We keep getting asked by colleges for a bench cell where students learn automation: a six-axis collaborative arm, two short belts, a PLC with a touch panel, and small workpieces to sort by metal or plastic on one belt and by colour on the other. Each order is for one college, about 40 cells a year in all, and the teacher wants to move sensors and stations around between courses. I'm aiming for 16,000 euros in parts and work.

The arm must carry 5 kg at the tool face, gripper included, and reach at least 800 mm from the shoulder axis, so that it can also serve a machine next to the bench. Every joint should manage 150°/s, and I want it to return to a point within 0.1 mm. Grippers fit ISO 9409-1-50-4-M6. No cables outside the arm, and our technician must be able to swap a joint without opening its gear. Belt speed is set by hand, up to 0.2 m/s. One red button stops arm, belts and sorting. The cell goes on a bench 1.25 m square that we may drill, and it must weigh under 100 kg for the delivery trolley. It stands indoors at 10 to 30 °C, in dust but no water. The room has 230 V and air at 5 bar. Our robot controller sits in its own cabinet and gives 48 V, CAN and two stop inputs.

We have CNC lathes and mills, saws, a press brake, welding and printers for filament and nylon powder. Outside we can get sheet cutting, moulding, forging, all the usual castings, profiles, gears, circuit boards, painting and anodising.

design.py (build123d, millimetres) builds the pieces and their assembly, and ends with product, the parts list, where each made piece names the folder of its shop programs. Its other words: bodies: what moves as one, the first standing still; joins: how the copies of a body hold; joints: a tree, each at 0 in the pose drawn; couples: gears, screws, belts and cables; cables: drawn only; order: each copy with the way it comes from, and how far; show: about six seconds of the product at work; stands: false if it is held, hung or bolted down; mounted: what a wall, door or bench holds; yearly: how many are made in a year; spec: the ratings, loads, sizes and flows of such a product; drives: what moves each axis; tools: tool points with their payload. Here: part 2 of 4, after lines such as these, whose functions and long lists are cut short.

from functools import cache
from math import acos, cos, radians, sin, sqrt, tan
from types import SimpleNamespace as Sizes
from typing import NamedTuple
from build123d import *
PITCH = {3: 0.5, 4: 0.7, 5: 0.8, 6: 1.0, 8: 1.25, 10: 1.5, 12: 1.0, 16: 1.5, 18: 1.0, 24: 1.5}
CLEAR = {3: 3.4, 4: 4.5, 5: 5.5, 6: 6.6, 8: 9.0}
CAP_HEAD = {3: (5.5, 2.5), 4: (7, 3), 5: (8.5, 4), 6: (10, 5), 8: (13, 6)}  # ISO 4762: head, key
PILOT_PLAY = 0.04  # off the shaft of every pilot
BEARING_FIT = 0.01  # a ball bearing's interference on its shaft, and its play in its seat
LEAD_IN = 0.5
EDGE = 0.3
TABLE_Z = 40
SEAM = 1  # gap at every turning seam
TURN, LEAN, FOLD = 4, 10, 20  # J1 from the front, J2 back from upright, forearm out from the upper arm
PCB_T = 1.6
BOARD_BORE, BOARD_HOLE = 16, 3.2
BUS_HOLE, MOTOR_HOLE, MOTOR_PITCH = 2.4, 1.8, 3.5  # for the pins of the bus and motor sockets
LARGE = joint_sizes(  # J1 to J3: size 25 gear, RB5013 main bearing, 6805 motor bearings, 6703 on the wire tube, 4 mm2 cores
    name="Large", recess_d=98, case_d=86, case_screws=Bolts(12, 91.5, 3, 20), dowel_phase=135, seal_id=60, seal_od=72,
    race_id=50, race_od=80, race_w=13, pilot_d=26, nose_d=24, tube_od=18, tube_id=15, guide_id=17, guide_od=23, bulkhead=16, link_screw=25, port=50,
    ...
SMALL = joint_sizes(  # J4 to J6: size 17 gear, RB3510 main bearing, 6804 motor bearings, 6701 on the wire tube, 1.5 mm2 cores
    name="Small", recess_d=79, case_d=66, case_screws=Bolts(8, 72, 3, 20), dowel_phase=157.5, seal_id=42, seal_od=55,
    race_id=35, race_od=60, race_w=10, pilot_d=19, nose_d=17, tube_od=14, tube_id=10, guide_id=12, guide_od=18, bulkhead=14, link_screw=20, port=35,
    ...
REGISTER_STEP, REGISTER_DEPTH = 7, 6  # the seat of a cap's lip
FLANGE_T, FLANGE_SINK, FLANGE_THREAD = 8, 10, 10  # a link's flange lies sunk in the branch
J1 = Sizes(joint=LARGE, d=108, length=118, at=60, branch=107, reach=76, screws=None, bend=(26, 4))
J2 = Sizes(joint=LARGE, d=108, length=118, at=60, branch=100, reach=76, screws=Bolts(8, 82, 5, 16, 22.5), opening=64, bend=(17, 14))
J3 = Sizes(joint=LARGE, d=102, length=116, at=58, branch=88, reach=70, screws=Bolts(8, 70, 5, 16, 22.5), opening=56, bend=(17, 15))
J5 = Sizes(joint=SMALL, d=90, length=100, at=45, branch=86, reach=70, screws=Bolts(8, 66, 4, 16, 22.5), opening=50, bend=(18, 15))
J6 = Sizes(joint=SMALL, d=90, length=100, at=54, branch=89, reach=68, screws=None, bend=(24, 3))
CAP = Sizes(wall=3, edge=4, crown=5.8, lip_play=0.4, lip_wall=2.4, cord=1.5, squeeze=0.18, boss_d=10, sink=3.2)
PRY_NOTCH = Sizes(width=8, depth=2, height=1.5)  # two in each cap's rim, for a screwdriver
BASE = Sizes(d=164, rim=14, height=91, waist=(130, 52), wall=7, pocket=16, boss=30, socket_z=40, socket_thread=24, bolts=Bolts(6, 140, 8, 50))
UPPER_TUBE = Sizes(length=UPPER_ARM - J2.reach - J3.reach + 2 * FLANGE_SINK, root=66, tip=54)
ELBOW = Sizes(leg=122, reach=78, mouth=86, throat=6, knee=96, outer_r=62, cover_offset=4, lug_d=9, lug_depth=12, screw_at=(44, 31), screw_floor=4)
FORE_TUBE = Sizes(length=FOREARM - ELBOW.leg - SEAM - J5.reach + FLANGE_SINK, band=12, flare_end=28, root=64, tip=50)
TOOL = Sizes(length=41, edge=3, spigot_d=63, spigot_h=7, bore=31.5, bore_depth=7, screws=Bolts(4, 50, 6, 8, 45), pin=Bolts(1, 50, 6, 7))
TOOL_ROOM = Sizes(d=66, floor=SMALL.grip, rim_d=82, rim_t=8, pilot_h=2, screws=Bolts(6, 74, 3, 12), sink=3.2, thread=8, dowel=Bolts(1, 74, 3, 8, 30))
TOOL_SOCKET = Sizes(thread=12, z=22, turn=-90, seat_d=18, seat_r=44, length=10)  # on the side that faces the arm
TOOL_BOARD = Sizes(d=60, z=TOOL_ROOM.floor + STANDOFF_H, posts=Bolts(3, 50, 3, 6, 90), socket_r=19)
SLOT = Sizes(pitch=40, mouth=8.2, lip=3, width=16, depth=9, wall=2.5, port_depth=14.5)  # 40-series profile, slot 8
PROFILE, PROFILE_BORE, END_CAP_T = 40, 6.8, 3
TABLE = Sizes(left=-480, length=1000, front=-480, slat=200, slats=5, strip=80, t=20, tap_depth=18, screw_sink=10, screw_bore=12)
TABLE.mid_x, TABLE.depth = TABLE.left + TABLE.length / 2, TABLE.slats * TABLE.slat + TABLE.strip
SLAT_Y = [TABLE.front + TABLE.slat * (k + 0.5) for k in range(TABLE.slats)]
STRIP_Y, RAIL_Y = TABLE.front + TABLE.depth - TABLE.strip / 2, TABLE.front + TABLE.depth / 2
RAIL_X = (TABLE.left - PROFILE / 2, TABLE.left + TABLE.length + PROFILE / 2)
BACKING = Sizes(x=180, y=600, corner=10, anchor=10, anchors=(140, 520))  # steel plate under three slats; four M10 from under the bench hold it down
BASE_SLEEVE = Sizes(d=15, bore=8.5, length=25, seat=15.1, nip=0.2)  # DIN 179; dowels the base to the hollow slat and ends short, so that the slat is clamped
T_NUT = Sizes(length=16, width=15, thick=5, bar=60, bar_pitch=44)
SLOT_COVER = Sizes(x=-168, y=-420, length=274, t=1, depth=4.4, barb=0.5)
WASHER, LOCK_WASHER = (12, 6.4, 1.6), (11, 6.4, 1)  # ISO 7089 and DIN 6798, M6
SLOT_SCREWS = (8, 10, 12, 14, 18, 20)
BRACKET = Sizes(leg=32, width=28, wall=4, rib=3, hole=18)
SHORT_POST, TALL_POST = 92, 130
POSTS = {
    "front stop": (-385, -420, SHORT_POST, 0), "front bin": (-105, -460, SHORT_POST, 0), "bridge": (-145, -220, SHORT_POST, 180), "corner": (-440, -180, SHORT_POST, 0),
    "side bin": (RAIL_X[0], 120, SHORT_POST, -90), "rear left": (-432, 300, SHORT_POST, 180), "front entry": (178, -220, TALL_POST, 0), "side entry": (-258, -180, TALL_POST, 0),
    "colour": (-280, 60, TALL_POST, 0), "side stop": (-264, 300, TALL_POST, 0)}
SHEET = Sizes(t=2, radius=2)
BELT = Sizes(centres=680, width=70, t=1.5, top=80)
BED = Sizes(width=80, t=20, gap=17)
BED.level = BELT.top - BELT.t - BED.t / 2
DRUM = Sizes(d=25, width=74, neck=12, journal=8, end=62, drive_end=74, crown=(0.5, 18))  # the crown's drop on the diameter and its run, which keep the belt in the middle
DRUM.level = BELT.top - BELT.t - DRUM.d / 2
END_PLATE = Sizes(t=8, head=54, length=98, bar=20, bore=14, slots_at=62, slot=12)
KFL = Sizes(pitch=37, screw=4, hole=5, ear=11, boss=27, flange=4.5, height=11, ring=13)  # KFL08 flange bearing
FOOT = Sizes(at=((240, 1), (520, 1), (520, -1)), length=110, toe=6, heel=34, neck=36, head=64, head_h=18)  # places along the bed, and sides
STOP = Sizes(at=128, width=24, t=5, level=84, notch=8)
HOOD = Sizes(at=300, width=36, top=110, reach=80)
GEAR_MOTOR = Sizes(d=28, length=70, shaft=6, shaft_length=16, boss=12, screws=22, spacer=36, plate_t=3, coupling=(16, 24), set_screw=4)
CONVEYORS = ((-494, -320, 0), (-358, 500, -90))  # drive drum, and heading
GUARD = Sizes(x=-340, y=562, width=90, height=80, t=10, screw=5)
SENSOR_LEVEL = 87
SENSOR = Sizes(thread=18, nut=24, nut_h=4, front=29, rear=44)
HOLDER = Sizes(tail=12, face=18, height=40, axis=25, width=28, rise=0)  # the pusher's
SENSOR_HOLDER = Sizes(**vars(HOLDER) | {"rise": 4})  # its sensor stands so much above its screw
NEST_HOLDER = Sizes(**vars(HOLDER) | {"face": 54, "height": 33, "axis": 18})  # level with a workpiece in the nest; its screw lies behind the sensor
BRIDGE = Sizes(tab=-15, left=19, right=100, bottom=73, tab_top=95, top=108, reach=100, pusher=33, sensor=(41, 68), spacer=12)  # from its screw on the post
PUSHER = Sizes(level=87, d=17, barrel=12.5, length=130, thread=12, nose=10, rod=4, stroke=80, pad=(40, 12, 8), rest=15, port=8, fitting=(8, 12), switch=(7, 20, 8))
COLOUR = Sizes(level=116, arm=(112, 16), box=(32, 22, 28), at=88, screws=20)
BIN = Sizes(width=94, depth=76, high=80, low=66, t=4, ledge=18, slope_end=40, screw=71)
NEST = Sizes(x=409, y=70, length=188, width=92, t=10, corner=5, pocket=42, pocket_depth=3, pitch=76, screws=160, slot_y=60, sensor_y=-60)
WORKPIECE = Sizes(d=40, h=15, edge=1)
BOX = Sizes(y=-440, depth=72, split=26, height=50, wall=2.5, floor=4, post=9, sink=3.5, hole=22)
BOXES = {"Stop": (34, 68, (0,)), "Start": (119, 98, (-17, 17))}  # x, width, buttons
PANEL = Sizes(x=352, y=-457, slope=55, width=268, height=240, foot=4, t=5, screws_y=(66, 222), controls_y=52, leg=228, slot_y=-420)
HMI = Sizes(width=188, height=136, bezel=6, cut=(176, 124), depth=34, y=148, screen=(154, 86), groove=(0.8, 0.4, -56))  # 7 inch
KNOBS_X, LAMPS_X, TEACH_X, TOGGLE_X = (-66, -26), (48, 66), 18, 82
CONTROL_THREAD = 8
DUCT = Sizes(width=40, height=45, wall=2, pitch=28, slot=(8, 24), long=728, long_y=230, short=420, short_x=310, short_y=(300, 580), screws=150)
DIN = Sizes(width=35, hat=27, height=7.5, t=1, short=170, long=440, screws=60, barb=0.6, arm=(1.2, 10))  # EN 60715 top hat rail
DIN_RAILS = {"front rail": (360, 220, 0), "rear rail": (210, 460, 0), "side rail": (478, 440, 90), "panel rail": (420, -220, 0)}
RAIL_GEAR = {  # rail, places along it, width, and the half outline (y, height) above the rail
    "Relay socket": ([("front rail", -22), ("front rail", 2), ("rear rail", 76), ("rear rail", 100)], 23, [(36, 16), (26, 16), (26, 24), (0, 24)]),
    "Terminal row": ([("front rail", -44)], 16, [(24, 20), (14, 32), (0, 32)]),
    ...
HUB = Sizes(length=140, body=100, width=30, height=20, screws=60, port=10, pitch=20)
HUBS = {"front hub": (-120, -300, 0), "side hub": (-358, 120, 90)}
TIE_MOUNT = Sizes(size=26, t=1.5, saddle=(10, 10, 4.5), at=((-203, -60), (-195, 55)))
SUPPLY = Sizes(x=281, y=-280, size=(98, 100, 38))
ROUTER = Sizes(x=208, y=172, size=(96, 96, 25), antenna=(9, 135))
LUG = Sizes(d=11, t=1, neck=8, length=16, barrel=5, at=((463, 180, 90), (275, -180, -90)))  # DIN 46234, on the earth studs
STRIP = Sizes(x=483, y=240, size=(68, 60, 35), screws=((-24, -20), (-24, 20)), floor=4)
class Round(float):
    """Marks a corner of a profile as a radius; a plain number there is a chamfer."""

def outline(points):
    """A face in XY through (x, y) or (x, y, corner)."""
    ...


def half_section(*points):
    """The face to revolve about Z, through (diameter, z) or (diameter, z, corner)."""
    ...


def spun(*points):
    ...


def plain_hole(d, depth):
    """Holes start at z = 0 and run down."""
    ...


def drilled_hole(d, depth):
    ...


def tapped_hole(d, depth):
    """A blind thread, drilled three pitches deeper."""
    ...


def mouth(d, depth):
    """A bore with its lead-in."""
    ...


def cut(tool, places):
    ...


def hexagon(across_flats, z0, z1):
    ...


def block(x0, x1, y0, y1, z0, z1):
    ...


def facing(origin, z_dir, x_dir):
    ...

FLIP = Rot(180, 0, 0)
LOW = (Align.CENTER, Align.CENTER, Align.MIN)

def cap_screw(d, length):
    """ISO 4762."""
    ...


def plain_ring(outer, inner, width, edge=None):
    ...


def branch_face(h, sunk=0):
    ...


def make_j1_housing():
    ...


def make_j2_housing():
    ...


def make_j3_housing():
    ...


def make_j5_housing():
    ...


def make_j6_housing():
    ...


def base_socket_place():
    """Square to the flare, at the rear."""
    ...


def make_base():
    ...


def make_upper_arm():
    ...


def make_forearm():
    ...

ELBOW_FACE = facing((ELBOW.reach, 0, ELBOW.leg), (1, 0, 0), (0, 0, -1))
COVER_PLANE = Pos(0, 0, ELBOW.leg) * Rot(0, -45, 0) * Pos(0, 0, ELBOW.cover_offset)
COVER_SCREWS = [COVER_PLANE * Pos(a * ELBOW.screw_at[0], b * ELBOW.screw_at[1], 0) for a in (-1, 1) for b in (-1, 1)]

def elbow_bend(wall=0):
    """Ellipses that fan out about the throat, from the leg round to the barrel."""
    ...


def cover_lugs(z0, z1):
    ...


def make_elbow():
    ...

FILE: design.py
def make_elbow_cover():
    with BuildPart() as p:
        add(elbow_bend())
        add(elbow_bend(CAP.wall).cut(*cover_lugs(-1, 9)), mode=Mode.SUBTRACT)
        split(bisect_by=Plane(COVER_PLANE), keep=Keep.TOP)
        cut(plain_hole(CLEAR[3], 10), [spot * Pos(0, 0, 9) for spot in COVER_SCREWS])
        cut(plain_hole(6.2, 40), [spot * Pos(0, 0, ELBOW.screw_floor + 40) for spot in COVER_SCREWS])
    return p.part


def cap_groove(h):
    """The O-ring groove's diameter and middle."""
    return h.d - REGISTER_STEP - 2 * (1 - CAP.squeeze) * CAP.cord, h.length - REGISTER_DEPTH / 2


def cap(h):
    s, c = h.joint, CAP
    end, lip, (root, middle) = s.top_z + c.crown, h.d - REGISTER_STEP - c.lip_play, cap_groove(h)
    tip, bore = h.length - REGISTER_DEPTH + 0.5, lip - 2 * c.lip_wall
    with BuildPart() as p:
        revolve(half_section((0, end), (h.d, end, Round(c.edge)), (h.d, h.length, EDGE), (lip, h.length), (lip, middle + 1.1), (root, middle + 1.1), (root, middle - 1.1), (lip, middle - 1.1),
                             (lip, tip, LEAD_IN), (bore, tip), (bore, h.length + 2), (h.d - 2 * c.wall, h.length + 6), (h.d - 2 * c.wall, end - c.wall, Round(2)), (0, end - c.wall)), Axis.Z)
        with Locations(*s.standoffs.at(s.top_z)):
            Cylinder(c.boss_d / 2, c.crown - 1, align=LOW)
        cut(plain_hole(CLEAR[3], c.crown), s.standoffs.at(end))
        cut(plain_hole(6.2, c.sink), s.standoffs.at(end))
        with Locations((0, 0, h.length)), PolarLocations(h.d / 2, 2):
            Box(2 * PRY_NOTCH.depth, PRY_NOTCH.width, PRY_NOTCH.height, align=LOW, mode=Mode.SUBTRACT)
    return p.part


def make_shoulder_cap():
    return cap(J1)


def make_j3_cap():
    return cap(J3)


def make_wrist_cap():
    return cap(J5)


def cap_o_ring(h):
    with BuildPart() as p:
        Torus((cap_groove(h)[0] + CAP.cord) / 2, CAP.cord / 2)
    return p.part


TOOL_SEAT = TOOL.length - TOOL_ROOM.rim_t
TOOL_FACE = TOOL.length + TOOL.spigot_h
TOOL_SOCKET_PLACE = Rot(0, 0, TOOL_SOCKET.turn) * facing((TOOL_SOCKET.seat_r, 0, TOOL_SOCKET.z), (1, 0, 0), (0, 0, 1))
TOOL_PINS = [Pos(0, y, PCB_T) for y in (4.5, -0.5)]


def make_tool_end():
    """A cup on J6's output; it houses the tool board and has the tool's socket in its side."""
    t, r, s = TOOL, TOOL_ROOM, SMALL
    with BuildPart() as p:
        revolve(half_section((s.pilot_d, 0, LEAD_IN), (J6.d, 0, LEAD_IN), (J6.d, t.length, Round(t.edge)), (r.rim_d, t.length, EDGE), (r.rim_d, TOOL_SEAT), (r.d, TOOL_SEAT, LEAD_IN),
                             (r.d, r.floor), (s.pilot_d, r.floor, LEAD_IN)), Axis.Z)
        cut(plain_hole(CLEAR[s.link_screws.d], r.floor), s.link_screws.at(r.floor))
        cut(drilled_hole(s.dowel.d, s.dowel.length / 2 + 2), [FLIP * spot for spot in s.dowel.at(0)])
        cut(plain_hole(TOOL_BOARD.posts.d, r.floor), TOOL_BOARD.posts.at(r.floor))
        cut(tapped_hole(r.screws.d, r.thread), r.screws.at(TOOL_SEAT))
        cut(drilled_hole(r.dowel.d, r.dowel.length / 2 + 1), r.dowel.at(TOOL_SEAT))
        cut(plain_hole(TOOL_SOCKET.seat_d, 2), [TOOL_SOCKET_PLACE * Pos(0, 0, 2)])
        cut(plain_hole(TOOL_SOCKET.thread, J6.d / 2 - r.d / 2 + 2), [TOOL_SOCKET_PLACE])
    return p.part


def make_tool_flange():
    """Closes the tool end; nothing stands in its centring bore."""
    t, r = TOOL, TOOL_ROOM
    pilot, rim, back_face = r.d - PILOT_PLAY, r.rim_d - 0.2, TOOL_SEAT - r.pilot_h
    with BuildPart() as p:
        revolve(half_section((0, back_face), (pilot, back_face, LEAD_IN), (pilot, TOOL_SEAT), (rim, TOOL_SEAT, EDGE), (rim, t.length, EDGE), (t.spigot_d, t.length), (t.spigot_d, TOOL_FACE, LEAD_IN),
                             (t.bore, TOOL_FACE, LEAD_IN), (t.bore, TOOL_FACE - t.bore_depth), (0, TOOL_FACE - t.bore_depth)), Axis.Z)
        cut(plain_hole(CLEAR[r.screws.d], r.rim_t), r.screws.at(t.length))
        cut(plain_hole(CAP_HEAD[r.screws.d][0] + 0.5, r.sink), r.screws.at(t.length))
        cut(plain_hole(r.dowel.d, r.rim_t), r.dowel.at(t.length))
        cut(tapped_hole(t.screws.d, t.screws.length), t.screws.at(TOOL_FACE))
        cut(drilled_hole(t.pin.d, t.pin.length), t.pin.at(TOOL_FACE))
    return p.part


def make_tool_board():
    """Drawn bare: its fuse, 24 V converter, controller, CAN transceiver, two outputs and two inputs are placed on it by machine."""
    with BuildPart() as p:
        Cylinder(TOOL_BOARD.d / 2, PCB_T, align=LOW)
        cut(plain_hole(BOARD_HOLE, PCB_T), TOOL_BOARD.posts.at(PCB_T))
        cut(plain_hole(BUS_HOLE, PCB_T), TOOL_PINS)
    return p.part


def panel_socket(thread, depth, collar, height, pins=4):
    """A round connector that screws into a wall; the wall's face is z = 0."""
    with BuildPart() as p:
        add(plain_hole(thread, depth))
        add(hexagon(collar, 0, 3))
        Cylinder(thread / 2 - 0.5, height, align=LOW)
        with Locations((0, 0, height)), PolarLocations(thread / 4, pins, 45):
            add(plain_hole(thread / 8, 4), mode=Mode.SUBTRACT)
    return p.part


# ================================================================ where the arm's links stand
# CASE[k] is joint k's housing, OUT[k] its output; J1 and J2 turn their housings, the others their outputs.
BASE_PLACE = Pos(0, 0, TABLE_Z)
SEAM_BACK = Pos(0, 0, -SEAM)
CASE, OUT = {}, {}
OUT[1] = BASE_PLACE * Pos(0, 0, BASE.height + SEAM)
CASE[1] = OUT[1] * Rot(0, 0, 180 + TURN)
OUT[2] = CASE[1] * branch_face(J1, -SEAM)
CASE[2] = OUT[2] * Rot(0, 0, LEAN)
UPPER_PLACE = CASE[2] * branch_face(J2, FLANGE_SINK)
CASE[3] = UPPER_PLACE * Pos(0, 0, UPPER_TUBE.length) * FLIP * branch_face(J3, FLANGE_SINK).inverse()
OUT[3] = CASE[3] * Rot(0, 0, FOLD)
CASE[4] = OUT[4] = OUT[3] * SEAM_BACK * ELBOW_FACE.inverse()
FORE_PLACE = OUT[4] * SEAM_BACK * FLIP
CASE[5] = OUT[5] = FORE_PLACE * Pos(0, 0, FORE_TUBE.length) * Rot(0, 180, 0) * branch_face(J5, FLANGE_SINK).inverse()
CASE[6] = OUT[6] = OUT[5] * SEAM_BACK * branch_face(J6).inverse()
TOOL_PLACE = OUT[6] * SEAM_BACK * FLIP
TOOL_BOARD_PLACE = TOOL_PLACE * Pos(0, 0, TOOL_BOARD.z)
TOOL_LEAD_PLACE = TOOL_BOARD_PLACE * Rot(0, 0, TOOL_SOCKET.turn) * Pos(TOOL_BOARD.socket_r, 0, PCB_T) * Rot(0, 0, 180)
AXES = range(1, 7)
SIZE = {k: LARGE if k <= 3 else SMALL for k in AXES}
HOUSING = {1: J1, 2: J2, 3: J3, 5: J5, 6: J6}


def on(frames, s, piece, places=(Location(),)):
    """Copies of a piece in the three joints of one size."""
    return [frames[k] * place * piece for k in AXES if SIZE[k] is s for place in places]


def in_all(piece, places, joints=AXES):
    """Copies of a piece that both sizes share; places takes the joint's sizes."""
    return [CASE[k] * place * piece for k in joints for place in places(SIZE[k])]


def up(z):
    return [Pos(0, 0, z)]


def under_board(s, angle):
    return [Rot(0, 0, angle) * Pos(s.socket_r, 0, s.board_z) * FLIP]


# ================================================================ profiles
def slot_points(centre, face):
    """A T-slot in the top face, passed from right to left."""
    half = [(SLOT.mouth / 2, 0), (SLOT.mouth / 2, SLOT.lip), (SLOT.width / 2, SLOT.lip), (SLOT.width / 2, SLOT.depth)]
    return [(centre + x, face - y) for x, y in half] + [(centre - x, face - y) for x, y in reversed(half)]


def quarter_turns(points, turns):
    for _ in range(turns):
        points = [(-y, x) for x, y in points]
    return points


def rectangle(x0, x1, y0, y1, *corner):
    return [(x, y, *corner) for x, y in ((x0, y0), (x1, y0), (x1, y1), (x0, y1))]


def disc(d, x=0, y=0):
    return Face(Wire.make_circle(d / 2, Plane((x, y, 0))))


def slot_centres(width):
    return [SLOT.pitch * (k + 0.5) - width / 2 for k in range(width // SLOT.pitch)]


@cache
def post_section():
    half, inner = PROFILE / 2, SLOT.width / 2 + SLOT.wall
    voids = [outline(quarter_turns(rectangle(inner, half - SLOT.wall, inner, half - SLOT.wall), k)) for k in range(4)]
    rim = [point for k in range(4) for point in [(*quarter_turns([(half, half)], k)[0], Round(2)), *quarter_turns(slot_points(0, half), k)]]
    return outline(rim).cut(disc(PROFILE_BORE), *voids).face()


@cache
def slat_section(width):
    """Slots on top, a screw port under each, a void between them and a groove in each edge."""
    half, t, wall, centres = width / 2, TABLE.t, SLOT.wall, slot_centres(width)
    groove = [(half, -t / 2 - 3), (half - 5, -t / 2 - 3), (half - 5, -t / 2 + 3), (half, -t / 2 + 3)]
    rim = [(half, -t, Round(1)), *groove, (half, 0, Round(1)), *(p for c in reversed(centres) for p in slot_points(c, 0)), (-half, 0, Round(1)), *((-x, y) for x, y in reversed(groove)), (-half, -t, Round(1))]
    narrow, wide, step = (SLOT.pitch - SLOT.width) / 2 - wall, SLOT.pitch / 2 - 2 * wall, -SLOT.depth - wall
    void = [(narrow, -wall), (-narrow, -wall), (-narrow, step), (-wide, step), (-wide, wall - t), (wide, wall - t), (wide, step), (narrow, step)]
    voids = [outline([(c + SLOT.pitch / 2 + x, y) for x, y in void]) for c in centres[:-1]]
    return outline(rim).cut(*voids, *(disc(6 - PITCH[6], c, -SLOT.port_depth) for c in centres)).face()


@cache
def bed_section():
    """Flat top and bottom for the belt, a slot in each edge."""
    w, t, inner = BED.width / 2, BED.t / 2, BED.width / 2 - SLOT.depth - SLOT.wall
    side = quarter_turns(slot_points(0, w), 3)
    rim = [(w, -t, Round(1)), *side, (w, t, Round(1)), (-w, t, Round(1)), *quarter_turns(side, 2), (-w, -t, Round(1))]
    return outline(rim).cut(*(outline(rectangle(x0, x1, 2 - t, t - 2)) for x0, x1 in ((-inner, -1), (1, inner)))).face()


def port_ends(width):
    """The two outer screw ports, at both ends of a slat."""
    return [facing((side * TABLE.length / 2, y, -SLOT.port_depth), (side, 0, 0), (0, 1, 0)) for side in (-1, 1) for y in slot_centres(width)[::width // SLOT.pitch - 1]]


def slat(width, holes=()):
    with BuildPart() as p:
        extrude(Plane.YZ * slat_section(width), TABLE.length / 2, both=True)
        cut(plain_hole(6, TABLE.tap_depth), port_ends(width))
        if holes:
            cut(plain_hole(BASE_SLEEVE.seat, TABLE.t), holes)
    return p.part


ARM_HOLES = [Pos(-TABLE.mid_x, -SLAT_Y[2], 0) * spot for spot in BASE.bolts.at(0)]
PORTS_Y = [y + c for y, width in [(y, TABLE.slat) for y in SLAT_Y] + [(STRIP_Y, TABLE.strip)] for c in slot_centres(width)[::width // SLOT.pitch - 1]]


def make_slat():
    return slat(TABLE.slat)


def make_arm_slat():
    return slat(TABLE.slat, ARM_HOLES)


def make_rear_strip():
    return slat(TABLE.strip)


def rail_screws(side):
    """On the outer face of the left (-1) or right (1) rail."""
    return [facing((side * PROFILE / 2, y - RAIL_Y, PROFILE / 2 - SLOT.port_depth), (side, 0, 0), (0, 1, 0)) for y in PORTS_Y]


def side_rail(side):
    with BuildPart() as p:
        extrude(Plane.XZ * post_section(), TABLE.depth / 2, both=True)
        cut(plain_hole(CLEAR[6], PROFILE), rail_screws(side))
        cut(plain_hole(TABLE.screw_bore, TABLE.screw_sink), rail_screws(side))
    return p.part


def make_left_rail():
    return side_rail(-1)


def make_right_rail():
    return side_rail(1)


def post(height):
    with BuildPart() as p:
        extrude(post_section(), height, dir=(0, 0, 1))
    return p.part


def make_short_post():
    return post(SHORT_POST)


def make_tall_post():
    return post(TALL_POST)


def make_panel_leg():
    """Mitred to stand on the table at the panel's slope."""
    with BuildPart() as p:
        extrude(Pos(0, 0, -PROFILE) * post_section(), PANEL.leg + PROFILE, dir=(0, 0, 1))
        split(bisect_by=Plane(Rot(90 - PANEL.slope, 0, 0)), keep=Keep.TOP)
    return p.part


def make_conveyor_bed():
    with BuildPart() as p:
        extrude(Plane.YZ * bed_section(), BELT.centres / 2 - BED.gap, both=True)
    return p.part


ANCHORS = [Pos(a * BACKING.anchors[0] / 2, b * BACKING.anchors[1] / 2, TABLE_Z - TABLE.t) for a in (-1, 1) for b in (-1, 1)]


def make_backing_plate():
    with BuildPart() as p:
        with BuildSketch():
            RectangleRounded(BACKING.x, BACKING.y, BACKING.corner)
        extrude(amount=TABLE_Z - TABLE.t)
        cut(plain_hole(BASE.bolts.d, TABLE_Z - TABLE.t), BASE.bolts.at(TABLE_Z - TABLE.t))
        cut(plain_hole(BACKING.anchor, TABLE_Z - TABLE.t), ANCHORS)
    return p.part


def make_end_cap():
    with BuildPart() as p:
        with BuildSketch():
            RectangleRounded(PROFILE, PROFILE, 2)
        extrude(amount=END_CAP_T)
        chamfer(p.edges().group_by(Axis.Z)[-1], 0.8)
        add(spun((0, 0), (PROFILE_BORE - 0.4, 0), *(corner for z in (-2, -4, -6) for corner in ((PROFILE_BORE - 0.4, z), (PROFILE_BORE + 0.3, z - 0.2), (PROFILE_BORE + 0.3, z - 0.8))), (PROFILE_BORE - 1, -8), (0, -8)))
    return p.part


def slot_nut(length, holes):
    """Lies along x; the profile's face is z = 0."""
    with BuildPart() as p:
        add(block(-length / 2, length / 2, -T_NUT.width / 2, T_NUT.width / 2, -SLOT.lip - T_NUT.thick, -SLOT.lip))
        add(block(-length / 2, length / 2, 0.2 - SLOT.mouth / 2, SLOT.mouth / 2 - 0.2, -SLOT.lip, -0.5))
        cut(plain_hole(6, SLOT.depth), [Pos(x, 0, 0) for x in holes])
    return p.part


def make_slot_cover():
    c, half = SLOT_COVER, SLOT.mouth / 2
    section = [(half, 0), (half, -SLOT.lip), (half + c.barb, -SLOT.lip), (half - 0.4, -c.depth), (half - 0.8, -c.depth), (half - 0.8, -c.t)]
    with BuildPart() as p:
        extrude(Plane.YZ * outline(section + [(-y, z) for y, z in reversed(section)]), c.length / 2, both=True)
    return p.part


def make_corner_bracket():
    b = BRACKET
    with BuildPart() as p:
        extrude(Plane.XZ * outline([(0, 0), (b.leg, 0), (b.leg, b.wall), (b.wall, b.leg), (0, b.leg)]), b.width / 2, both=True)
        add(block(b.wall, b.leg, b.rib - b.width / 2, b.width / 2 - b.rib, b.wall, b.leg), mode=Mode.SUBTRACT)
        cut(plain_hole(CLEAR[6], b.wall), [Pos(b.hole, 0, b.wall), facing((b.wall, 0, b.hole), (1, 0, 0), (0, 0, 1))])
    return p.part


# ================================================================ flat and bent pieces
def plate(points, thickness, holes=(), windows=()):
    """Cut from sheet: an outline, round holes (d, x, y) and other openings."""
    with BuildPart() as p:
        with BuildSketch():
            add(outline(points))
            for opening in [disc(*hole) for hole in holes] + [outline(window) for window in windows]:
                add(opening, mode=Mode.SUBTRACT)
        extrude(amount=thickness)
    return p.part


def folded(y0, y1, z1, side=1):
    """The section of a strip in YZ: flat from y0 to its outer face y1, then up to z1."""
    inner = y1 - side * SHEET.t
    return Plane.YZ * outline([(y0, 0), (y1, 0, Round(SHEET.radius + SHEET.t)), (y1, z1), (inner, z1), (inner, SHEET.t, Round(SHEET.radius)), (y0, SHEET.t)])


def through_wall(x, y, z):
    return facing((x, y, z), (0, 1, 0), (1, 0, 0))


def holder_face(h):
    return through_wall(-h.rise, h.face, h.axis)


def holder(h, thread):
    with BuildPart() as p:
        extrude(Pos(-h.rise, 0, 0) * folded(-h.tail, h.face, h.height), h.width / 2, both=True)
        cut(plain_hole(CLEAR[6], SHEET.t), up(SHEET.t))
        cut(plain_hole(thread + 0.5, SHEET.t), [holder_face(h)])
    return p.part


def make_sensor_holder():
    return holder(SENSOR_HOLDER, SENSOR.thread)


def make_nest_holder():
    return holder(NEST_HOLDER, SENSOR.thread)


def make_pusher_holder():
    return holder(HOLDER, PUSHER.thread)


def make_conveyor_foot():
    f, side = FOOT, BED.width / 2 + SHEET.t
    with BuildPart() as p:
        add(block(-f.length / 2, f.length / 2, f.toe, f.heel, 0, SHEET.t))
        extrude(folded(f.toe, side, BED.level), f.neck / 2, both=True)
        add(block(-f.head / 2, f.head / 2, BED.width / 2, side, BED.level - f.head_h / 2, BED.level + f.head_h / 2))
        cut(plain_hole(CLEAR[6], SHEET.t), [through_wall(x, side, BED.level) for x in BAR_HOLES])
        cut(plain_hole(CLEAR[6], SHEET.t), [Pos(x, y, SHEET.t) for x, y in FOOT_HOLES])
    return p.part


def make_belt_hood():
    """Its leg lies on z = 0; y runs up from the screw."""
    with BuildPart() as p:
        extrude(folded(-BED.t / 2, HOOD.top - BED.level, HOOD.reach), HOOD.width / 2, both=True)
        cut(plain_hole(CLEAR[6], SHEET.t), up(SHEET.t))
    return p.part


def make_sensor_bridge():
    """The wall, which carries the pusher, lies on z = 0; the deck carries the inductive sensor."""
    b, low, top = BRIDGE, BRIDGE.bottom - POST_SCREW, BRIDGE.top - POST_SCREW
    with BuildPart() as p:
        extrude(Pos(b.left, 0, 0) * folded(low, top, b.reach), b.right - b.left, dir=(1, 0, 0))
        add(block(b.tab, b.left, low, b.tab_top - POST_SCREW, 0, SHEET.t))
        cut(plain_hole(CLEAR[6], SHEET.t), up(SHEET.t))
        cut(plain_hole(PUSHER.thread + 0.5, SHEET.t), [Pos(b.pusher, PUSHER.level - POST_SCREW, SHEET.t)])
        cut(plain_hole(SENSOR.thread + 0.5, SHEET.t), [through_wall(b.sensor[0], top, b.sensor[1])])
    return p.part


POST_SCREW = SHORT_POST - T_NUT.length / 2 - 1
BAR_HOLES = (-T_NUT.bar_pitch / 2, T_NUT.bar_pitch / 2)
FOOT_HOLES = [(x, SLOT.pitch / 2) for x in (-SLOT.pitch, SLOT.pitch)]
KFL_HOLES = (-KFL.pitch / 2, KFL.pitch / 2)
MOTOR_HOLES = (-GEAR_MOTOR.screws / 2, GEAR_MOTOR.screws / 2)
COLOUR_HOLES = (COLOUR.at - COLOUR.screws / 2, COLOUR.at + COLOUR.screws / 2)
LEG_X = (PANEL.width - PROFILE) / 2
CONTROLS_X = (*KNOBS_X, TEACH_X, *LAMPS_X, TOGGLE_X)


def make_bearing_plate():
    """The slots tension the belt."""
    e, rise = END_PLATE, BED.level - DRUM.level
    with BuildPart() as p:
        with BuildSketch():
            Circle(e.head / 2)
            add(outline(rectangle(0, e.length, rise - e.bar / 2, rise + e.bar / 2, Round(3))))
            Circle(e.bore / 2, mode=Mode.SUBTRACT)
            with Locations(*((e.slots_at + x, rise) for x in BAR_HOLES)):
                SlotOverall(e.slot, CLEAR[6], mode=Mode.SUBTRACT)
        extrude(amount=e.t)
        cut(plain_hole(KFL.screw, e.t), [Pos(0, y, e.t) for y in KFL_HOLES])
    return p.part


def make_motor_plate():
    m = GEAR_MOTOR
    return plate(rectangle(-17, 17, -26, 26, Round(6)), m.plate_t, [(m.boss + 0.3, 0, 0), *((CLEAR[KFL.screw], 0, y) for y in KFL_HOLES), *((CLEAR[3], x, 0) for x in MOTOR_HOLES)])


def make_stop_cheek():
    return plate(rectangle(-STOP.width / 2, STOP.width / 2, -BED.t / 2, STOP.level - BED.level), STOP.t, [(CLEAR[6], 0, 0)])


def make_stop_bar():
    """The notch centres the workpiece for the arm."""
    with BuildPart() as p:
        with BuildSketch():
            Rectangle(STOP.width, BED.width + 2 * STOP.t)
            with Locations((STOP.width / 2 - STOP.notch + WORKPIECE.d / 2, 0)):
                Circle(WORKPIECE.d / 2, mode=Mode.SUBTRACT)
        extrude(amount=STOP.t)
    return p.part


def make_bridge_spacer():
    """Keeps the bridge outside the shoulder's sweep."""
    return plate(rectangle(BRIDGE.tab, -BRIDGE.tab, -9, 9, Round(2)), BRIDGE.spacer, [(CLEAR[6], 0, 0)])


def make_end_guard():
    return plate(rectangle(-GUARD.width / 2, GUARD.width / 2, 0, GUARD.height, Round(4)), GUARD.t, [(GUARD.screw, 0, BRACKET.hole)])


def make_colour_arm():
    length, width = COLOUR.arm
    return plate(rectangle(-10, length - 10, -width / 2, width / 2, Round(2)), SHEET.t, [(CLEAR[6], 0, 0), *((CLEAR[3], x, 0) for x in COLOUR_HOLES)])


def make_bin_back():
    return plate(rectangle(-BIN.width / 2, BIN.width / 2, 0, BIN.high), BIN.t, [(CLEAR[6], 0, BIN.screw)])


def make_bin_side():
    b = BIN
    return plate([(b.t, 0), (b.depth, 0), (b.depth, b.low), (b.slope_end, b.low), (b.ledge, b.high), (b.t, b.high)], b.t)


def make_bin_front():
    return plate(rectangle(BIN.t - BIN.width / 2, BIN.width / 2 - BIN.t, 0, BIN.low), BIN.t)


def make_bin_floor():
    return plate(rectangle(BIN.t - BIN.width / 2, BIN.width / 2 - BIN.t, BIN.t, BIN.depth - BIN.t), BIN.t)

def make_panel_plate():
    n, (w, h) = PANEL, HMI.cut
    holes = [(CLEAR[6], x, y) for x in (-LEG_X, LEG_X) for y in n.screws_y] + [(CONTROL_THREAD + 0.3, x, n.controls_y) for x in CONTROLS_X]
    return plate(rectangle(-n.width / 2, n.width / 2, n.foot, n.foot + n.height, Round(2)), n.t, holes, [rectangle(-w / 2, w / 2, HMI.y - h / 2, HMI.y + h / 2, Round(2))])


NEST_X = (-NEST.pitch / 2, NEST.pitch / 2)
NEST_HOLES = [(x, NEST.slot_y - NEST.y) for x in (-NEST.screws / 2, NEST.screws / 2)]


def make_nest_plate():
    n = NEST
    with BuildPart() as p:
        with BuildSketch():
            RectangleRounded(n.length, n.width, n.corner)
        extrude(amount=n.t)
        cut(mouth(n.pocket, n.pocket_depth), [Pos(x, 0, n.t) for x in NEST_X])
        cut(plain_hole(CLEAR[6], n.t), [Pos(x, y, n.t) for x, y in NEST_HOLES])
    return p.part


# ================================================================ turned pieces of the cell
def make_workpiece():
    w = WORKPIECE
    with BuildPart() as p:
        revolve(half_section((0, 0), (w.d, 0, w.edge), (w.d, w.h, w.edge), (0, w.h)), Axis.Z)
    return p.part


def make_metal_workpiece():
    return make_workpiece()


def drum(far_end):
    d, neck_end = DRUM, BED.width / 2 + END_PLATE.t

    def half(sign, end):
        return [(d.d, sign * (d.width / 2 - d.crown[1])), (d.d - d.crown[0], sign * d.width / 2, LEAD_IN), (d.neck, sign * d.width / 2), (d.neck, sign * neck_end, EDGE), (d.journal, sign * neck_end), (d.journal, sign * end, LEAD_IN), (0, sign * end)]

    with BuildPart() as p:
        revolve(half_section(*reversed(half(-1, d.end)), *half(1, far_end)), Axis.Z)
    return p.part


def make_drive_drum():
    return drum(DRUM.drive_end)


def make_idler_drum():
    return drum(DRUM.end)


# ================================================================ bought pieces of the cell, drawn by their outsides
def turned(*points):
    with BuildPart() as p:
        revolve(half_section(*points), Axis.Z)
    return p.part


def make_belt():
    with BuildPart() as p:
        with BuildSketch(Plane.XZ):
            SlotCenterToCenter(BELT.centres, DRUM.d + 2 * BELT.t)
            SlotCenterToCenter(BELT.centres, DRUM.d, mode=Mode.SUBTRACT)
        extrude(amount=BELT.width / 2, both=True)
    return p.part


def make_flange_bearing():
    k = KFL
    with BuildPart() as p:
        with BuildSketch():
            with Locations(*((0, y) for y in KFL_HOLES)):
                Circle(k.ear / 2)
            add(outline([(k.boss / 2 - 0.5, 0), (k.ear / 2 - 0.6, k.pitch / 2 + 2), (0.6 - k.ear / 2, k.pitch / 2 + 2), (0.5 - k.boss / 2, 0), (0.6 - k.ear / 2, -k.pitch / 2 - 2), (k.ear / 2 - 0.6, -k.pitch / 2 - 2)]))
        extrude(amount=k.flange)
        revolve(half_section((0, 0), (k.boss, 0), (k.boss, k.height, 1), (k.boss - 6, k.height), (k.boss - 6, k.height - 2), (0, k.height - 2)), Axis.Z)
        revolve(half_section((0, 0), (k.ring + 0.2, 0), (k.ring + 0.2, 2.9), (k.ring + 4.2, 2.9), (k.ring + 4.2, 6.1), (k.ring + 0.2, 6.1), (k.ring + 0.2, k.height), (0, k.height)), Axis.Z, mode=Mode.SUBTRACT)
        cut(plain_hole(k.hole, k.flange), [Pos(0, y, k.flange) for y in KFL_HOLES])
    return p.part


def make_flange_bearing_ring():
    bore, k = DRUM.journal - BEARING_FIT, KFL
    return turned((bore, 0, LEAD_IN), (k.ring, 0), (k.ring, 3), (k.ring + 4, 3), (k.ring + 4, 6), (k.ring, 6), (k.ring, k.height + 1.5, EDGE), (bore, k.height + 1.5))


def make_motor_spacer():
    with BuildPart() as p:
        add(hexagon(8, 0, GEAR_MOTOR.spacer))
        add(plain_hole(KFL.screw, 12))
        cut(plain_hole(KFL.screw, 10), up(GEAR_MOTOR.spacer))
    return p.part


def make_gear_motor():
    m = GEAR_MOTOR
    with BuildPart() as p:
        revolve(half_section((m.shaft + 0.1, -2), (m.boss, -2), (m.boss, 0), (m.d, 0, LEAD_IN), (m.d, 28), (m.d - 1, 28), (m.d - 1, m.length, 1.5), (0, m.length), (0, 10.1), (m.shaft + 0.1, 10.1)), Axis.Z)
        cut(plain_hole(3, 7), [Pos(x, 0, 0) * FLIP for x in MOTOR_HOLES])
    return p.part


def make_gear_motor_shaft():
    m = GEAR_MOTOR
    return turned((0, -m.shaft_length), (m.shaft, -m.shaft_length, EDGE), (m.shaft, 10), (0, 10))


def set_screw_places():
    """One on each shaft, its tip bearing on it."""
    length = GEAR_MOTOR.coupling[1]
    return [facing((shaft / 2 + GEAR_MOTOR.set_screw, 0, z), (1, 0, 0), (0, 0, 1)) for shaft, z in ((DRUM.journal, length / 4), (GEAR_MOTOR.shaft, 3 * length / 4))]


def make_coupling():
    (d, length), wide, narrow = GEAR_MOTOR.coupling, DRUM.journal + PILOT_PLAY, GEAR_MOTOR.shaft + PILOT_PLAY
    with BuildPart() as p:
        revolve(half_section((wide, 0, EDGE), (d, 0, EDGE), (d, length, EDGE), (narrow, length, EDGE), (narrow, length / 2), (wide, length / 2)), Axis.Z)
        cut(plain_hole(3, d / 2), [spot * Pos(0, 0, 3) for spot in set_screw_places()])
    return p.part


def make_set_screw():
    """ISO 4026."""
    with BuildPart() as p:
        revolve(half_section((0, -GEAR_MOTOR.set_screw), (3, -GEAR_MOTOR.set_screw, LEAD_IN), (3, 0, EDGE), (0, 0)), Axis.Z)
        add(hexagon(1.5, -2, 0), mode=Mode.SUBTRACT)
    return p.part


def thin_nut(thread, across_flats, height):
    with BuildPart() as p:
        add(hexagon(across_flats, 0, height))
        cut(plain_hole(thread, height), up(height))
    return p.part


def barrel(thread, length, collar, *head):
    """A threaded barrel below z = 0, a hexagon collar on it, and a head through (diameter, z) above."""
    with BuildPart() as p:
        revolve(half_section((0, -length), (thread, -length, LEAD_IN), (thread, 0), *head, (0, head[-1][1])), Axis.Z)
        add(hexagon(collar, 0, thread / 5 + 0.4))
    return p.part


def make_barrel_sensor():
    """It looks toward -z; its rear nut is drawn with it."""
    s = SENSOR
    with BuildPart() as p:
        revolve(half_section((0, -s.front - SHEET.t), (s.thread - 1.5, -s.front - SHEET.t, LEAD_IN), (s.thread - 1.5, -12), (s.thread, -12), (s.thread, s.rear - 6), (s.thread - 3, s.rear - 2), (0, s.rear - 2)), Axis.Z)
        add(hexagon(s.nut, 0, s.nut_h))
    return p.part


def make_inductive_sensor():
    return barrel(SENSOR.thread, 10, SENSOR.nut, (SENSOR.thread, 34))


def make_inductive_sensor_end():
    return turned((0, 34), (SENSOR.thread - 1, 34), (SENSOR.thread - 1, 42, 1.5), (7, 42), (5, 50), (0, 50))


def make_colour_sensor():
    w, deep, h = COLOUR.box
    with BuildPart() as p:
        Box(w, h, deep, align=LOW)
        fillet(p.edges().filter_by(Axis.Y), 2)
        with Locations(facing((0, h / 2, deep / 2), (0, 1, 0), (1, 0, 0))), GridLocations(10, 8, 3, 1):
            Cylinder(2.5, 3)
        cut(plain_hole(3, 8), [Pos(x - COLOUR.at, 0, 0) * FLIP for x in COLOUR_HOLES])
    return p.part


def make_pusher():
    """ISO 6432 cylinder, 10 bore, double acting; its nose points to +z, and its push-in fittings and two reed switches to +x. The rod's hexagon is drawn round."""
    c = PUSHER
    with BuildPart() as p:
        revolve(half_section((c.rod + 0.1, c.nose), (c.thread, c.nose, LEAD_IN), (c.thread, 0), (c.d, 0), (c.d, -16), (c.barrel, -16), (c.barrel, 16 - c.length), (c.d, 16 - c.length), (c.d, -c.length, 1),
                             (0, -c.length), (0, -c.stroke - 20.1), (c.thread, -c.stroke - 20.1), (c.thread, -10), (c.rod + 0.1, -10)), Axis.Z)
        add(Pos(0, 0, -c.length) * plain_hole(9, 10))
        for z in (-c.port, c.port - c.length):
            add(facing((c.d / 2 + c.fitting[1], 0, z), (1, 0, 0), (0, 0, 1)) * spun((0, 0), (c.fitting[0] - 1, 0), (c.fitting[0] - 1, -2), (c.fitting[0], -2), (c.fitting[0], -c.fitting[1] - 1.5), (0, -c.fitting[1] - 1.5)))
        with Locations(*((c.barrel / 2 + c.switch[0] / 2 - 0.1, 0, z) for z in (-30, 30 - c.length))):
            Box(c.switch[0], c.switch[2], c.switch[1])
    return p.part


def make_pusher_rod():
    c = PUSHER
    with BuildPart() as p:
        revolve(half_section((0, -c.stroke - 20), (c.thread - 0.2, -c.stroke - 20), (c.thread - 0.2, -c.stroke - 10), (c.rod, -c.stroke - 10), (c.rod, c.rest + c.pad[2]), (0, c.rest + c.pad[2])), Axis.Z)
    return p.part


def make_pusher_pad():
    w, h, t = PUSHER.pad
    return plate(rectangle(-w / 2, w / 2, -h / 2, h / 2, Round(2)), t, [(PUSHER.rod, 0, 0)])


def make_tie_mount():
    m = TIE_MOUNT
    with BuildPart() as p:
        add(rounded_box((m.size, m.size, m.t), 2, 0.5))
        Box(*m.saddle, align=LOW)
        add(block(-m.size / 2, m.size / 2, -2.5, 2.5, m.t, m.t + 1.5), mode=Mode.SUBTRACT)
    return p.part


def make_mains_socket():
    with BuildPart() as p:
        add(rounded_box(STRIP.size, 4, 1.5))
        cut(plain_hole(CLEAR[6], STRIP.floor), [Pos(x, y, STRIP.floor) for x, y in STRIP.screws])
        cut(plain_hole(CAP_HEAD[6][0] + 1, STRIP.size[2] - STRIP.floor), [Pos(x, y, STRIP.size[2]) for x, y in STRIP.screws])
    return p.part


def make_earth_lug():
    with BuildPart() as p:
        add(plain_ring(LUG.d, WASHER[1], LUG.t))
        add(block(LUG.d / 2 - 1, LUG.neck, -LUG.barrel / 2, LUG.barrel / 2, 0, LUG.t))
        add(block(LUG.neck, LUG.length, -LUG.barrel / 2, LUG.barrel / 2, 0, LUG.barrel))
    return p.part


def box_corners(width):
    return [(a * (width - BOX.post - 3) / 2, b * (BOX.depth - BOX.post - 3) / 2) for a in (-1, 1) for b in (-1, 1)]


def box_half(name, lid):
    b, (_, width, buttons) = BOX, BOXES[name]
    z0, z1 = (b.split, b.height) if lid else (0, b.split)
    room = (z0, z1 - 3) if lid else (b.floor, z1)
    with BuildPart() as p:
        extrude(Pos(0, 0, z0) * outline(rectangle(-width / 2, width / 2, -b.depth / 2, b.depth / 2, Round(4))), z1 - z0)
        add(block(b.wall - width / 2, width / 2 - b.wall, b.wall - b.depth / 2, b.depth / 2 - b.wall, *room), mode=Mode.SUBTRACT)
        with Locations(*((x, y, z0) for x, y in box_corners(width))):
            Box(b.post, b.post, z1 - z0, align=LOW)
        corners = [Pos(x, y, z1) for x, y in box_corners(width)]
        if lid:
            cut(plain_hole(CLEAR[3], z1 - z0), corners)
            cut(plain_hole(7, b.sink), corners)
            cut(plain_hole(b.hole + 0.3, 3), [Pos(x, 0, z1) for x in buttons])
        else:
            cut(plain_hole(3, 12), corners)
            cut(plain_hole(CLEAR[6], b.floor), [Pos(0, y, b.floor) for y in (-SLOT.pitch / 2, SLOT.pitch / 2)])
            add(through_wall(12, b.depth / 2 + 10, 16) * plain_hole(13, 10))  # cable gland
            cut(plain_hole(5.2, 13), [through_wall(12, b.depth / 2 + 10, 16)])
    return p.part


def make_button_body():
    """A 22 mm operator with its contact block."""
    with BuildPart() as p:
        revolve(half_section((0, -14), (BOX.hole, -14), (BOX.hole, 0), (29, 0), (29, 7, 1.5), (22.2, 7), (22.2, 1), (12.2, 1), (12.2, -8), (0, -8)), Axis.Z)
        add(block(-5, 5, -9, 9, -34, -14))
    return p.part


def make_button_cap():
    return turned((0, -4), (12, -4), (12, 4), (22, 4), (22, 7.5, Round(1)), (0, 7.5))


def make_mushroom():
    return turned((0, -4), (12, -4), (12, 4), (22, 4), (22, 14), (38, 14), (38, 22, Round(4)), (0, 24))


def make_touch_panel():
    (w, h), (sw, sh) = HMI.cut, HMI.screen
    with BuildPart() as p:
        with BuildSketch():
            RectangleRounded(HMI.width, HMI.height, 4)
        extrude(amount=HMI.bezel)
        chamfer(p.edges().group_by(Axis.Z)[-1], 1.5)
        extrude(outline(rectangle(0.5 - w / 2, w / 2 - 0.5, 0.5 - h / 2, h / 2 - 0.5, Round(3))), -HMI.depth)
        add(block(-sw / 2, sw / 2, -sh / 2, sh / 2, HMI.bezel - 2, HMI.bezel), mode=Mode.SUBTRACT)
        with Locations((0, HMI.groove[2], HMI.bezel)):
            Box(HMI.width - 8, HMI.groove[0], 2 * HMI.groove[1], mode=Mode.SUBTRACT)
        cut(plain_hole(4, 9), HMI_CLAMPS)
    return p.part


HMI_CLAMPS = [facing((0, side * (HMI.cut[1] / 2 - 0.5), -PANEL.t - 7), (0, side, 0), (1, 0, 0)) for side in (-1, 1)]


def make_touch_screen():
    return plate(rectangle(-HMI.screen[0] / 2, HMI.screen[0] / 2, -HMI.screen[1] / 2, HMI.screen[1] / 2), 1.5)


def make_panel_clamp():
    return plate(rectangle(-12, 12, -7, 7, Round(1)), 6, [(CLEAR[4], 0, 0)])


def make_speed_control():
    """A potentiometer; its body lies behind the plate."""
    return turned((0, -22), (6, -22, EDGE), (6, -9), (CONTROL_THREAD, -9), (CONTROL_THREAD, 0), (17, 0), (17, 10, 1), (0, 10))


def make_speed_knob():
    with BuildPart() as p:
        revolve(half_section((15, 0), (23, 0), (23, 3), (20, 4), (18, 19, 1), (14, 19), (14, 18.5), (0, 18.5), (0, 17), (6 - BEARING_FIT, 17), (6 - BEARING_FIT, 4.5), (15, 4.5)), Axis.Z)
        with Locations((0, 0, 5)), PolarLocations(11, 8):
            Cylinder(2.4, 15, align=LOW, mode=Mode.SUBTRACT)
    return p.part


def duct(length):
    d, count = DUCT, length // DUCT.pitch
    with BuildPart() as p:
        add(block(-length / 2, length / 2, -d.width / 2, d.width / 2, 0, d.height - d.wall))
        add(block(-length / 2, length / 2, d.wall - d.width / 2, d.width / 2 - d.wall, d.wall, d.height), mode=Mode.SUBTRACT)
        with Locations((0, 0, 8)), GridLocations(d.pitch, 0, count, 1):
            Box(d.slot[0], d.width, d.slot[1], align=LOW, mode=Mode.SUBTRACT)
        cut(plain_hole(CLEAR[6], d.wall), [Pos(x, 0, d.wall) for x in (-d.screws, d.screws)])
    return p.part


def duct_cover(length):
    d, half = DUCT, DUCT.width / 2 - DUCT.wall
    section = [(-d.width / 2, d.height), (-d.width / 2, d.height - d.wall), (-half, d.height - d.wall), (-half, d.height - 6), (1 - half, d.height - 6), (1 - half, d.height - d.wall)]
    with BuildPart() as p:
        extrude(Plane.YZ * outline(section + [(-y, z) for y, z in reversed(section)]), length / 2, both=True)
    return p.part


def din_rail(length):
    d = DIN
    section = [(-d.hat / 2, 0), (-d.hat / 2, d.height - d.t), (-d.width / 2, d.height - d.t), (-d.width / 2, d.height), (d.t - d.hat / 2, d.height), (d.t - d.hat / 2, d.t)]
    with BuildPart() as p:
        extrude(Plane.YZ * outline(section + [(-y, z) for y, z in reversed(section)]), length / 2, both=True)
        cut(plain_hole(CLEAR[6], d.t), [Pos(x, 0, d.t) for x in din_screws(length)])
    return p.part


def din_screws(length):
    return (-DIN.screws, DIN.screws) if length == DIN.short else (-3 * DIN.screws, 3 * DIN.screws)


def rail_gear(name):
    """A housing whose two spring arms snap under the rail's lips, with terminal screws along its shoulders."""
    (_, width, top), lip, z, (arm, root) = RAIL_GEAR[name], DIN.width / 2, DIN.height, DIN.arm
    half = [(lip - 1, z), (lip - 1, z + root), (lip, z + root), (lip, z - DIN.t), (lip - DIN.barb, z - DIN.t), (lip + 0.4, z - 3), (lip + arm, z - 3), (lip + arm, z + root), (lip + arm + 1, z + root),
            (lip + arm + 1, z - 2), (top[0][0], z - 2), *((y, z + h) for y, h in top[:-1])]
    with BuildPart() as p:
        extrude(Plane.YZ * outline(half + [(-y, h) for y, h in reversed(half)]), width / 2, both=True)
        edge, level = top[1] if top[0][1] != top[1][1] else top[0]
        with Locations((0, 0, z + level)), GridLocations(8, 2 * edge - 8, int(width / 9), 2):
            add(plain_hole(4.5, 3), mode=Mode.SUBTRACT)
        if name == "Rail supply":
            with Locations((0, 0, z + 50)), Locations(Rot(90, 0, 0)), GridLocations(7, 10, 4, 7), Locations((0, 0, top[0][0]), (0, 0, -top[0][0])):
                Box(4, 7, 4, mode=Mode.SUBTRACT)
    return p.part


def rounded_box(size, corner, edge):
    with BuildPart() as p:
        with BuildSketch():
            RectangleRounded(size[0], size[1], corner)
        extrude(amount=size[2])
        chamfer(p.edges().group_by(Axis.Z)[-1], edge)
    return p.part


def make_router():
    (w, deep, h), (d, length) = ROUTER.size, ROUTER.antenna
    with BuildPart() as p:
        add(rounded_box(ROUTER.size, 18, 4))
        add(facing((w / 2 + d + 4, deep / 4, h / 2), (1, 0, 0), (0, 1, 0)) * plain_hole(d + 1, d + 8))
        add(Pos(w / 2 + d - 1, deep / 4, h / 2) * Rot(0, -7, 0) * spun((0, 0), (d, 0), (d - 2, length, Round(2)), (0, length)))
    return p.part


def eared_box(size, screws):
    """A case with a screw ear at each end."""
    with BuildPart() as p:
        add(rounded_box(size, 2, 1))
        add(block(-screws - 10, screws + 10, -10, 10, 0, SHEET.t))
        cut(plain_hole(CLEAR[6], SHEET.t), [Pos(x, 0, SHEET.t) for x in (-screws, screws)])
    return p.part


def make_sensor_hub():
    with BuildPart() as p:
        add(eared_box((HUB.body, HUB.width, HUB.height), HUB.screws))
        with Locations(Pos(0, 0, HUB.height / 2) * Rot(90, 0, 0)), GridLocations(HUB.pitch, 0, 5, 1):
            Cylinder(4.5, HUB.width + 2 * HUB.port)
    return p.part


def make_motor_supply():
    w, length, h = SUPPLY.size
    with BuildPart() as p:
        add(eared_box((length, w, h), HUB.screws))
        with Locations((0, 0, h)), GridLocations(11, 11, 8, 8):
            Box(5, 5, 3, mode=Mode.SUBTRACT)
    return p.part


# ================================================================ where the cell's pieces stand
def on_table(x, y, turn=0, height=0):
    return Pos(x, y, TABLE_Z + height) * Rot(0, 0, turn)


def post_face(name, side, height):
    """On the slot of a post: z out of the face toward side, y up."""
    x, y = POSTS[name][:2]
    return on_table(x, y, side) * facing((PROFILE / 2, 0, height), (1, 0, 0), (0, 1, 0))


def bed_side(line, x, side):
    """On the slot of a conveyor's bed: z out of the face, y up."""
    return line * facing((x, side * BED.width / 2, BED.level), (0, side, 0), (-side, 0, 0))


def in_slot(place, along):
    """A place on a slotted face, turned so that x runs along the slot."""
    return Location(Plane(place.position, x_dir=along, z_dir=place.z_axis.direction))


X, Y, Z = Vector(1, 0, 0), Vector(0, 1, 0), Vector(0, 0, 1)
SIDES = (-1, 1)
LINES = [on_table(*line) for line in CONVEYORS]
DRUM_AT = [[line * facing((x, 0, DRUM.level), (0, 1, 0), (-1, 0, 0)) for x in (0, BELT.centres)] for line in LINES]
BEARINGS = [axis * Rot(0, 90 - 90 * side, 0) * Pos(0, 0, BED.width / 2 + END_PLATE.t) for pair in DRUM_AT for axis in pair for side in SIDES]
DRIVE_BEARINGS = BEARINGS[1::4]
MOTOR_PLATES = [place * Pos(0, 0, KFL.flange + GEAR_MOTOR.spacer) for place in DRIVE_BEARINGS]
MOTORS = [place * Pos(0, 0, GEAR_MOTOR.plate_t) for place in MOTOR_PLATES]
END_PLATES = [line * facing((x, heading * -1 * inner, DRUM.level), (0, -heading, 0), (heading, 0, 0)) for line in LINES for x, heading in ((0, 1), (BELT.centres, -1))
              for inner in sorted((BED.width / 2, -BED.width / 2 - END_PLATE.t), key=lambda v: -heading * v)]
END_BARS = [bed_side(line, x, side) for line in LINES for x in (END_PLATE.slots_at, BELT.centres - END_PLATE.slots_at) for side in SIDES]
FOOT_BARS = [bed_side(line, x, side) for line in LINES for x, side in FOOT.at]
FEET = [[line * Pos(x, 0, 0) * Rot(0, 0, 90 - 90 * side) for x, side in FOOT.at] for line in LINES]
COUPLINGS = [pair[0] * Pos(0, 0, DRUM.drive_end - GEAR_MOTOR.coupling[1] / 2) for pair in DRUM_AT]
PANEL_PLACE = on_table(PANEL.x, PANEL.y) * Rot(PANEL.slope, 0, 0)
PANEL_FACE = PANEL_PLACE * Pos(0, 0, PANEL.t)
HMI_PLACE = PANEL_FACE * Pos(0, HMI.y, 0)
LEGS = [PANEL_PLACE * Pos(side * LEG_X, PROFILE / 2 / tan(radians(PANEL.slope)), -PROFILE / 2) * Rot(-90, 0, 0) for side in SIDES]
RAILS = [Pos(x, RAIL_Y, TABLE_Z - PROFILE / 2) for x in RAIL_X]
RAIL_SEATS = [rail * spot * Pos(0, 0, -TABLE.screw_sink) for rail, side in zip(RAILS, SIDES) for spot in rail_screws(side)]
POST_ORDER = sorted(POSTS, key=lambda name: POSTS[name][2])
END_CAPS = ([on_table(*POSTS[name][:2], height=POSTS[name][2]) for name in POST_ORDER] + [leg * Pos(0, 0, PANEL.leg) for leg in LEGS]
            + [rail * Rot(90 * end, 0, 0) * Pos(0, 0, TABLE.depth / 2) for rail in RAILS for end in SIDES])
BRACKETS = {name: on_table(*POSTS[name][:2], POSTS[name][3]) * Pos(PROFILE / 2, 0, 0) for name in POST_ORDER}
BRACKETS |= {f"leg {side}": on_table(PANEL.x + side * (LEG_X - PROFILE / 2), PANEL.slot_y, 90 + 90 * side) for side in SIDES}
BRACKETS["guard"] = on_table(GUARD.x, GUARD.y, 90)
GUARD_PLACE = BRACKETS["guard"] * facing((0, 0, 0), (-1, 0, 0), (0, -1, 0))
HOLDERS = {  # y is the way that the sensor looks
    **{name: post_face(name, side, SENSOR_LEVEL - SENSOR_HOLDER.rise) * Rot(0, 0, -90) for name, side in (("front stop", 0), ("front entry", 180), ("side entry", 90), ("side stop", 90))},
    **{f"nest {k}": on_table(NEST.x + x, NEST.sensor_y) for k, x in enumerate(NEST_X)}, "colour": post_face("colour", 90, PUSHER.level) * Rot(0, 0, -90)}
HOLDER_FACES = [place * holder_face(h) for place, h in zip(HOLDERS.values(), [SENSOR_HOLDER] * 4 + [NEST_HOLDER] * 2 + [HOLDER])]
BRIDGE_SEAT = post_face("bridge", -90, POST_SCREW)
BRIDGE_PLACE = BRIDGE_SEAT * Pos(0, 0, BRIDGE.spacer)
INDUCTIVE = BRIDGE_PLACE * through_wall(BRIDGE.sensor[0], BRIDGE.top - POST_SCREW, BRIDGE.sensor[1])
SENSORS = [face * Pos(0, 0, -SHEET.t) * FLIP for face in HOLDER_FACES[:-1]]
PUSHERS = [BRIDGE_PLACE * Pos(BRIDGE.pusher, PUSHER.level - POST_SCREW, 0), HOLDER_FACES[-1] * Pos(0, 0, -SHEET.t) * Rot(0, 0, -90)]
COLOUR_ARM = post_face("colour", 90, COLOUR.level)
HOOD_PLACE = bed_side(LINES[1], HOOD.at, 1)
BINS = [on_table(*POSTS[name][:2], turn) * Pos(0, PROFILE / 2, 0) for name, turn in (("front bin", 0), ("side bin", -90))]
NEST_PLACE = on_table(NEST.x, NEST.y)
BOX_PLACES = {name: on_table(x, BOX.y) for name, (x, _, _) in BOXES.items()}
BUTTONS = [BOX_PLACES[name] * Pos(x, 0, BOX.height) for name in BOXES for x in BOXES[name][2]]
DUCTS = [on_table(RAIL_X[1], DUCT.long_y, 90)] + [on_table(DUCT.short_x, y) for y in DUCT.short_y]
DIN_AT = {name: on_table(*place) for name, place in DIN_RAILS.items()}
GEAR_AT = {name: [DIN_AT[rail] * Pos(x, 0, 0) for rail, x in spots] for name, (spots, _, _) in RAIL_GEAR.items()}
EARTH_STUDS = [on_table(*place) for place in LUG.at]
HUB_AT = {name: on_table(*place) for name, place in HUBS.items()} | {"supply": on_table(SUPPLY.x, SUPPLY.y, 90)}


def atop(name):
    return [place * Pos(0, 0, DIN.height + RAIL_GEAR[name][2][-1][1]) for place in GEAR_AT[name]]


def control(x, z=0):
    return PANEL_FACE * Pos(x, PANEL.controls_y, z)


# Every M6 screw into a T-nut: what it fixes, the profile that the nut lies in, the place on the slot, and the thickness under the head.
FIXINGS = []


def fix(what, host, places, grip, along=X, washer=False):
    """Screws that bear on acrylic take a washer."""
    grip += washer * WASHER[2]
    length = min(n for n in SLOT_SCREWS if n >= grip + (6 if grip > 4 else 7))
    FIXINGS.extend(Sizes(what=what, host=host, place=in_slot(place, along), grip=grip, length=length, washer=washer) for place in places)


for name, place in BRACKETS.items():
    fix(f"{name} foot", *(("left rail", [place * Pos(BRACKET.hole, 0, 0)], BRACKET.wall, Y) if name == "side bin" else ("table", [place * Pos(BRACKET.hole, 0, 0)], BRACKET.wall)))
    if name != "guard":
        fix(f"{name} bracket", name, [place * facing((0, 0, BRACKET.hole), (1, 0, 0), (0, 0, 1))], BRACKET.wall, Z if name in POSTS else LEGS[0].z_axis.direction)
for name, place in HOLDERS.items():
    fix(f"{name} holder", *((name, [place], SHEET.t, Z) if name in POSTS else ("table", [place], SHEET.t)))
for k, line in enumerate(LINES):
    fix(f"feet {k}", "table", [foot * Pos(x, y, 0) for foot in FEET[k] for x, y in FOOT_HOLES], SHEET.t)
    for side in SIDES:
        fix(f"stop {k} {side}", f"bed {k}", [bed_side(line, STOP.at, side)], STOP.t, line.x_axis.direction, washer=True)
for name, place in zip(("front bin", "side bin"), BINS):
    fix(name, name, [place * through_wall(0, 0, BIN.screw)], BIN.t, Z, washer=True)
for side in SIDES:
    fix("panel", f"leg {side}", [PANEL_PLACE * Pos(side * LEG_X, y, 0) for y in PANEL.screws_y], PANEL.t, LEGS[0].z_axis.direction, washer=True)
fix("hood", "bed 1", [HOOD_PLACE], SHEET.t, Y)
fix("bridge", "bridge", [BRIDGE_SEAT], BRIDGE.spacer + SHEET.t, Z)
fix("colour arm", "colour", [COLOUR_ARM], SHEET.t, Z)
fix("nest", "table", [NEST_PLACE * Pos(x, y, 0) for x, y in NEST_HOLES], NEST.t, washer=True)
fix("boxes", "table", [place * Pos(0, side * SLOT.pitch / 2, 0) for place in BOX_PLACES.values() for side in SIDES], BOX.floor)
fix("ducts", "right rail", [DUCTS[0] * Pos(side * DUCT.screws, 0, 0) for side in SIDES], DUCT.wall, Y)
fix("ducts", "table", [place * Pos(side * DUCT.screws, 0, 0) for place in DUCTS[1:] for side in SIDES], DUCT.wall)
fix("rails", "table", [place * Pos(x, 0, 0) for name, place in DIN_AT.items() for x in din_screws(DIN.long if name == "rear rail" else DIN.short)], DIN.t)
fix("hubs", "table", [place * Pos(side * HUB.screws, 0, 0) for place in HUB_AT.values() for side in SIDES], SHEET.t)
fix("inlet", "table", [on_table(STRIP.x + x, STRIP.y + y) for x, y in STRIP.screws], STRIP.floor)
fix("earth", "table", EARTH_STUDS, LOCK_WASHER[2] + LUG.t)


def slot_screws(length):
    return [f.place * Pos(0, 0, f.grip) * cap_screw(6, length) for f in FIXINGS if f.length == length]


def each(piece, places, *moves):
    """Copies at every place, or at each of the moves from every place."""
    return [place * move * piece for place in places for move in moves or [Location()]]


if __name__ == "__main__":
    assembly = Compound(children=[
        BASE_PLACE * make_base(),  # Base-1
        *[BASE_PLACE * spot * cap_screw(8, BASE.bolts.length) for spot in BASE.bolts.at(BASE.rim)],  # Base bolt
        *[BASE_PLACE * spot * plain_ring(BASE_SLEEVE.d, BASE_SLEEVE.bore, BASE_SLEEVE.length, LEAD_IN) for spot in BASE.bolts.at(-TABLE.t)],  # Base sleeve
        BASE_PLACE * base_socket_place() * panel_socket(BASE.socket_thread, 10, 27, 14),  # Base socket-1
        CASE[1] * make_j1_housing(),  # J1 housing-1
        CASE[2] * make_j2_housing(),  # J2 housing-1
        CASE[3] * make_j3_housing(),  # J3 housing-1
        CASE[5] * make_j5_housing(),  # J5 housing-1
        CASE[6] * make_j6_housing(),  # J6 housing-1
        UPPER_PLACE * make_upper_arm(),  # Upper arm-1
        *[UPPER_PLACE * spot * cap_screw(5, 16) for spot in J2.screws.at(FLANGE_T) + J3.screws.at(UPPER_TUBE.length - FLANGE_T, from_below=True)],  # Upper arm screw
        CASE[4] * make_elbow(),  # Elbow-1
        CASE[4] * make_elbow_cover(),  # Elbow cover-1
        *[CASE[4] * spot * Pos(0, 0, ELBOW.screw_floor) * cap_screw(3, 10) for spot in COVER_SCREWS],  # Cover screw
        FORE_PLACE * make_forearm(),  # Forearm-1
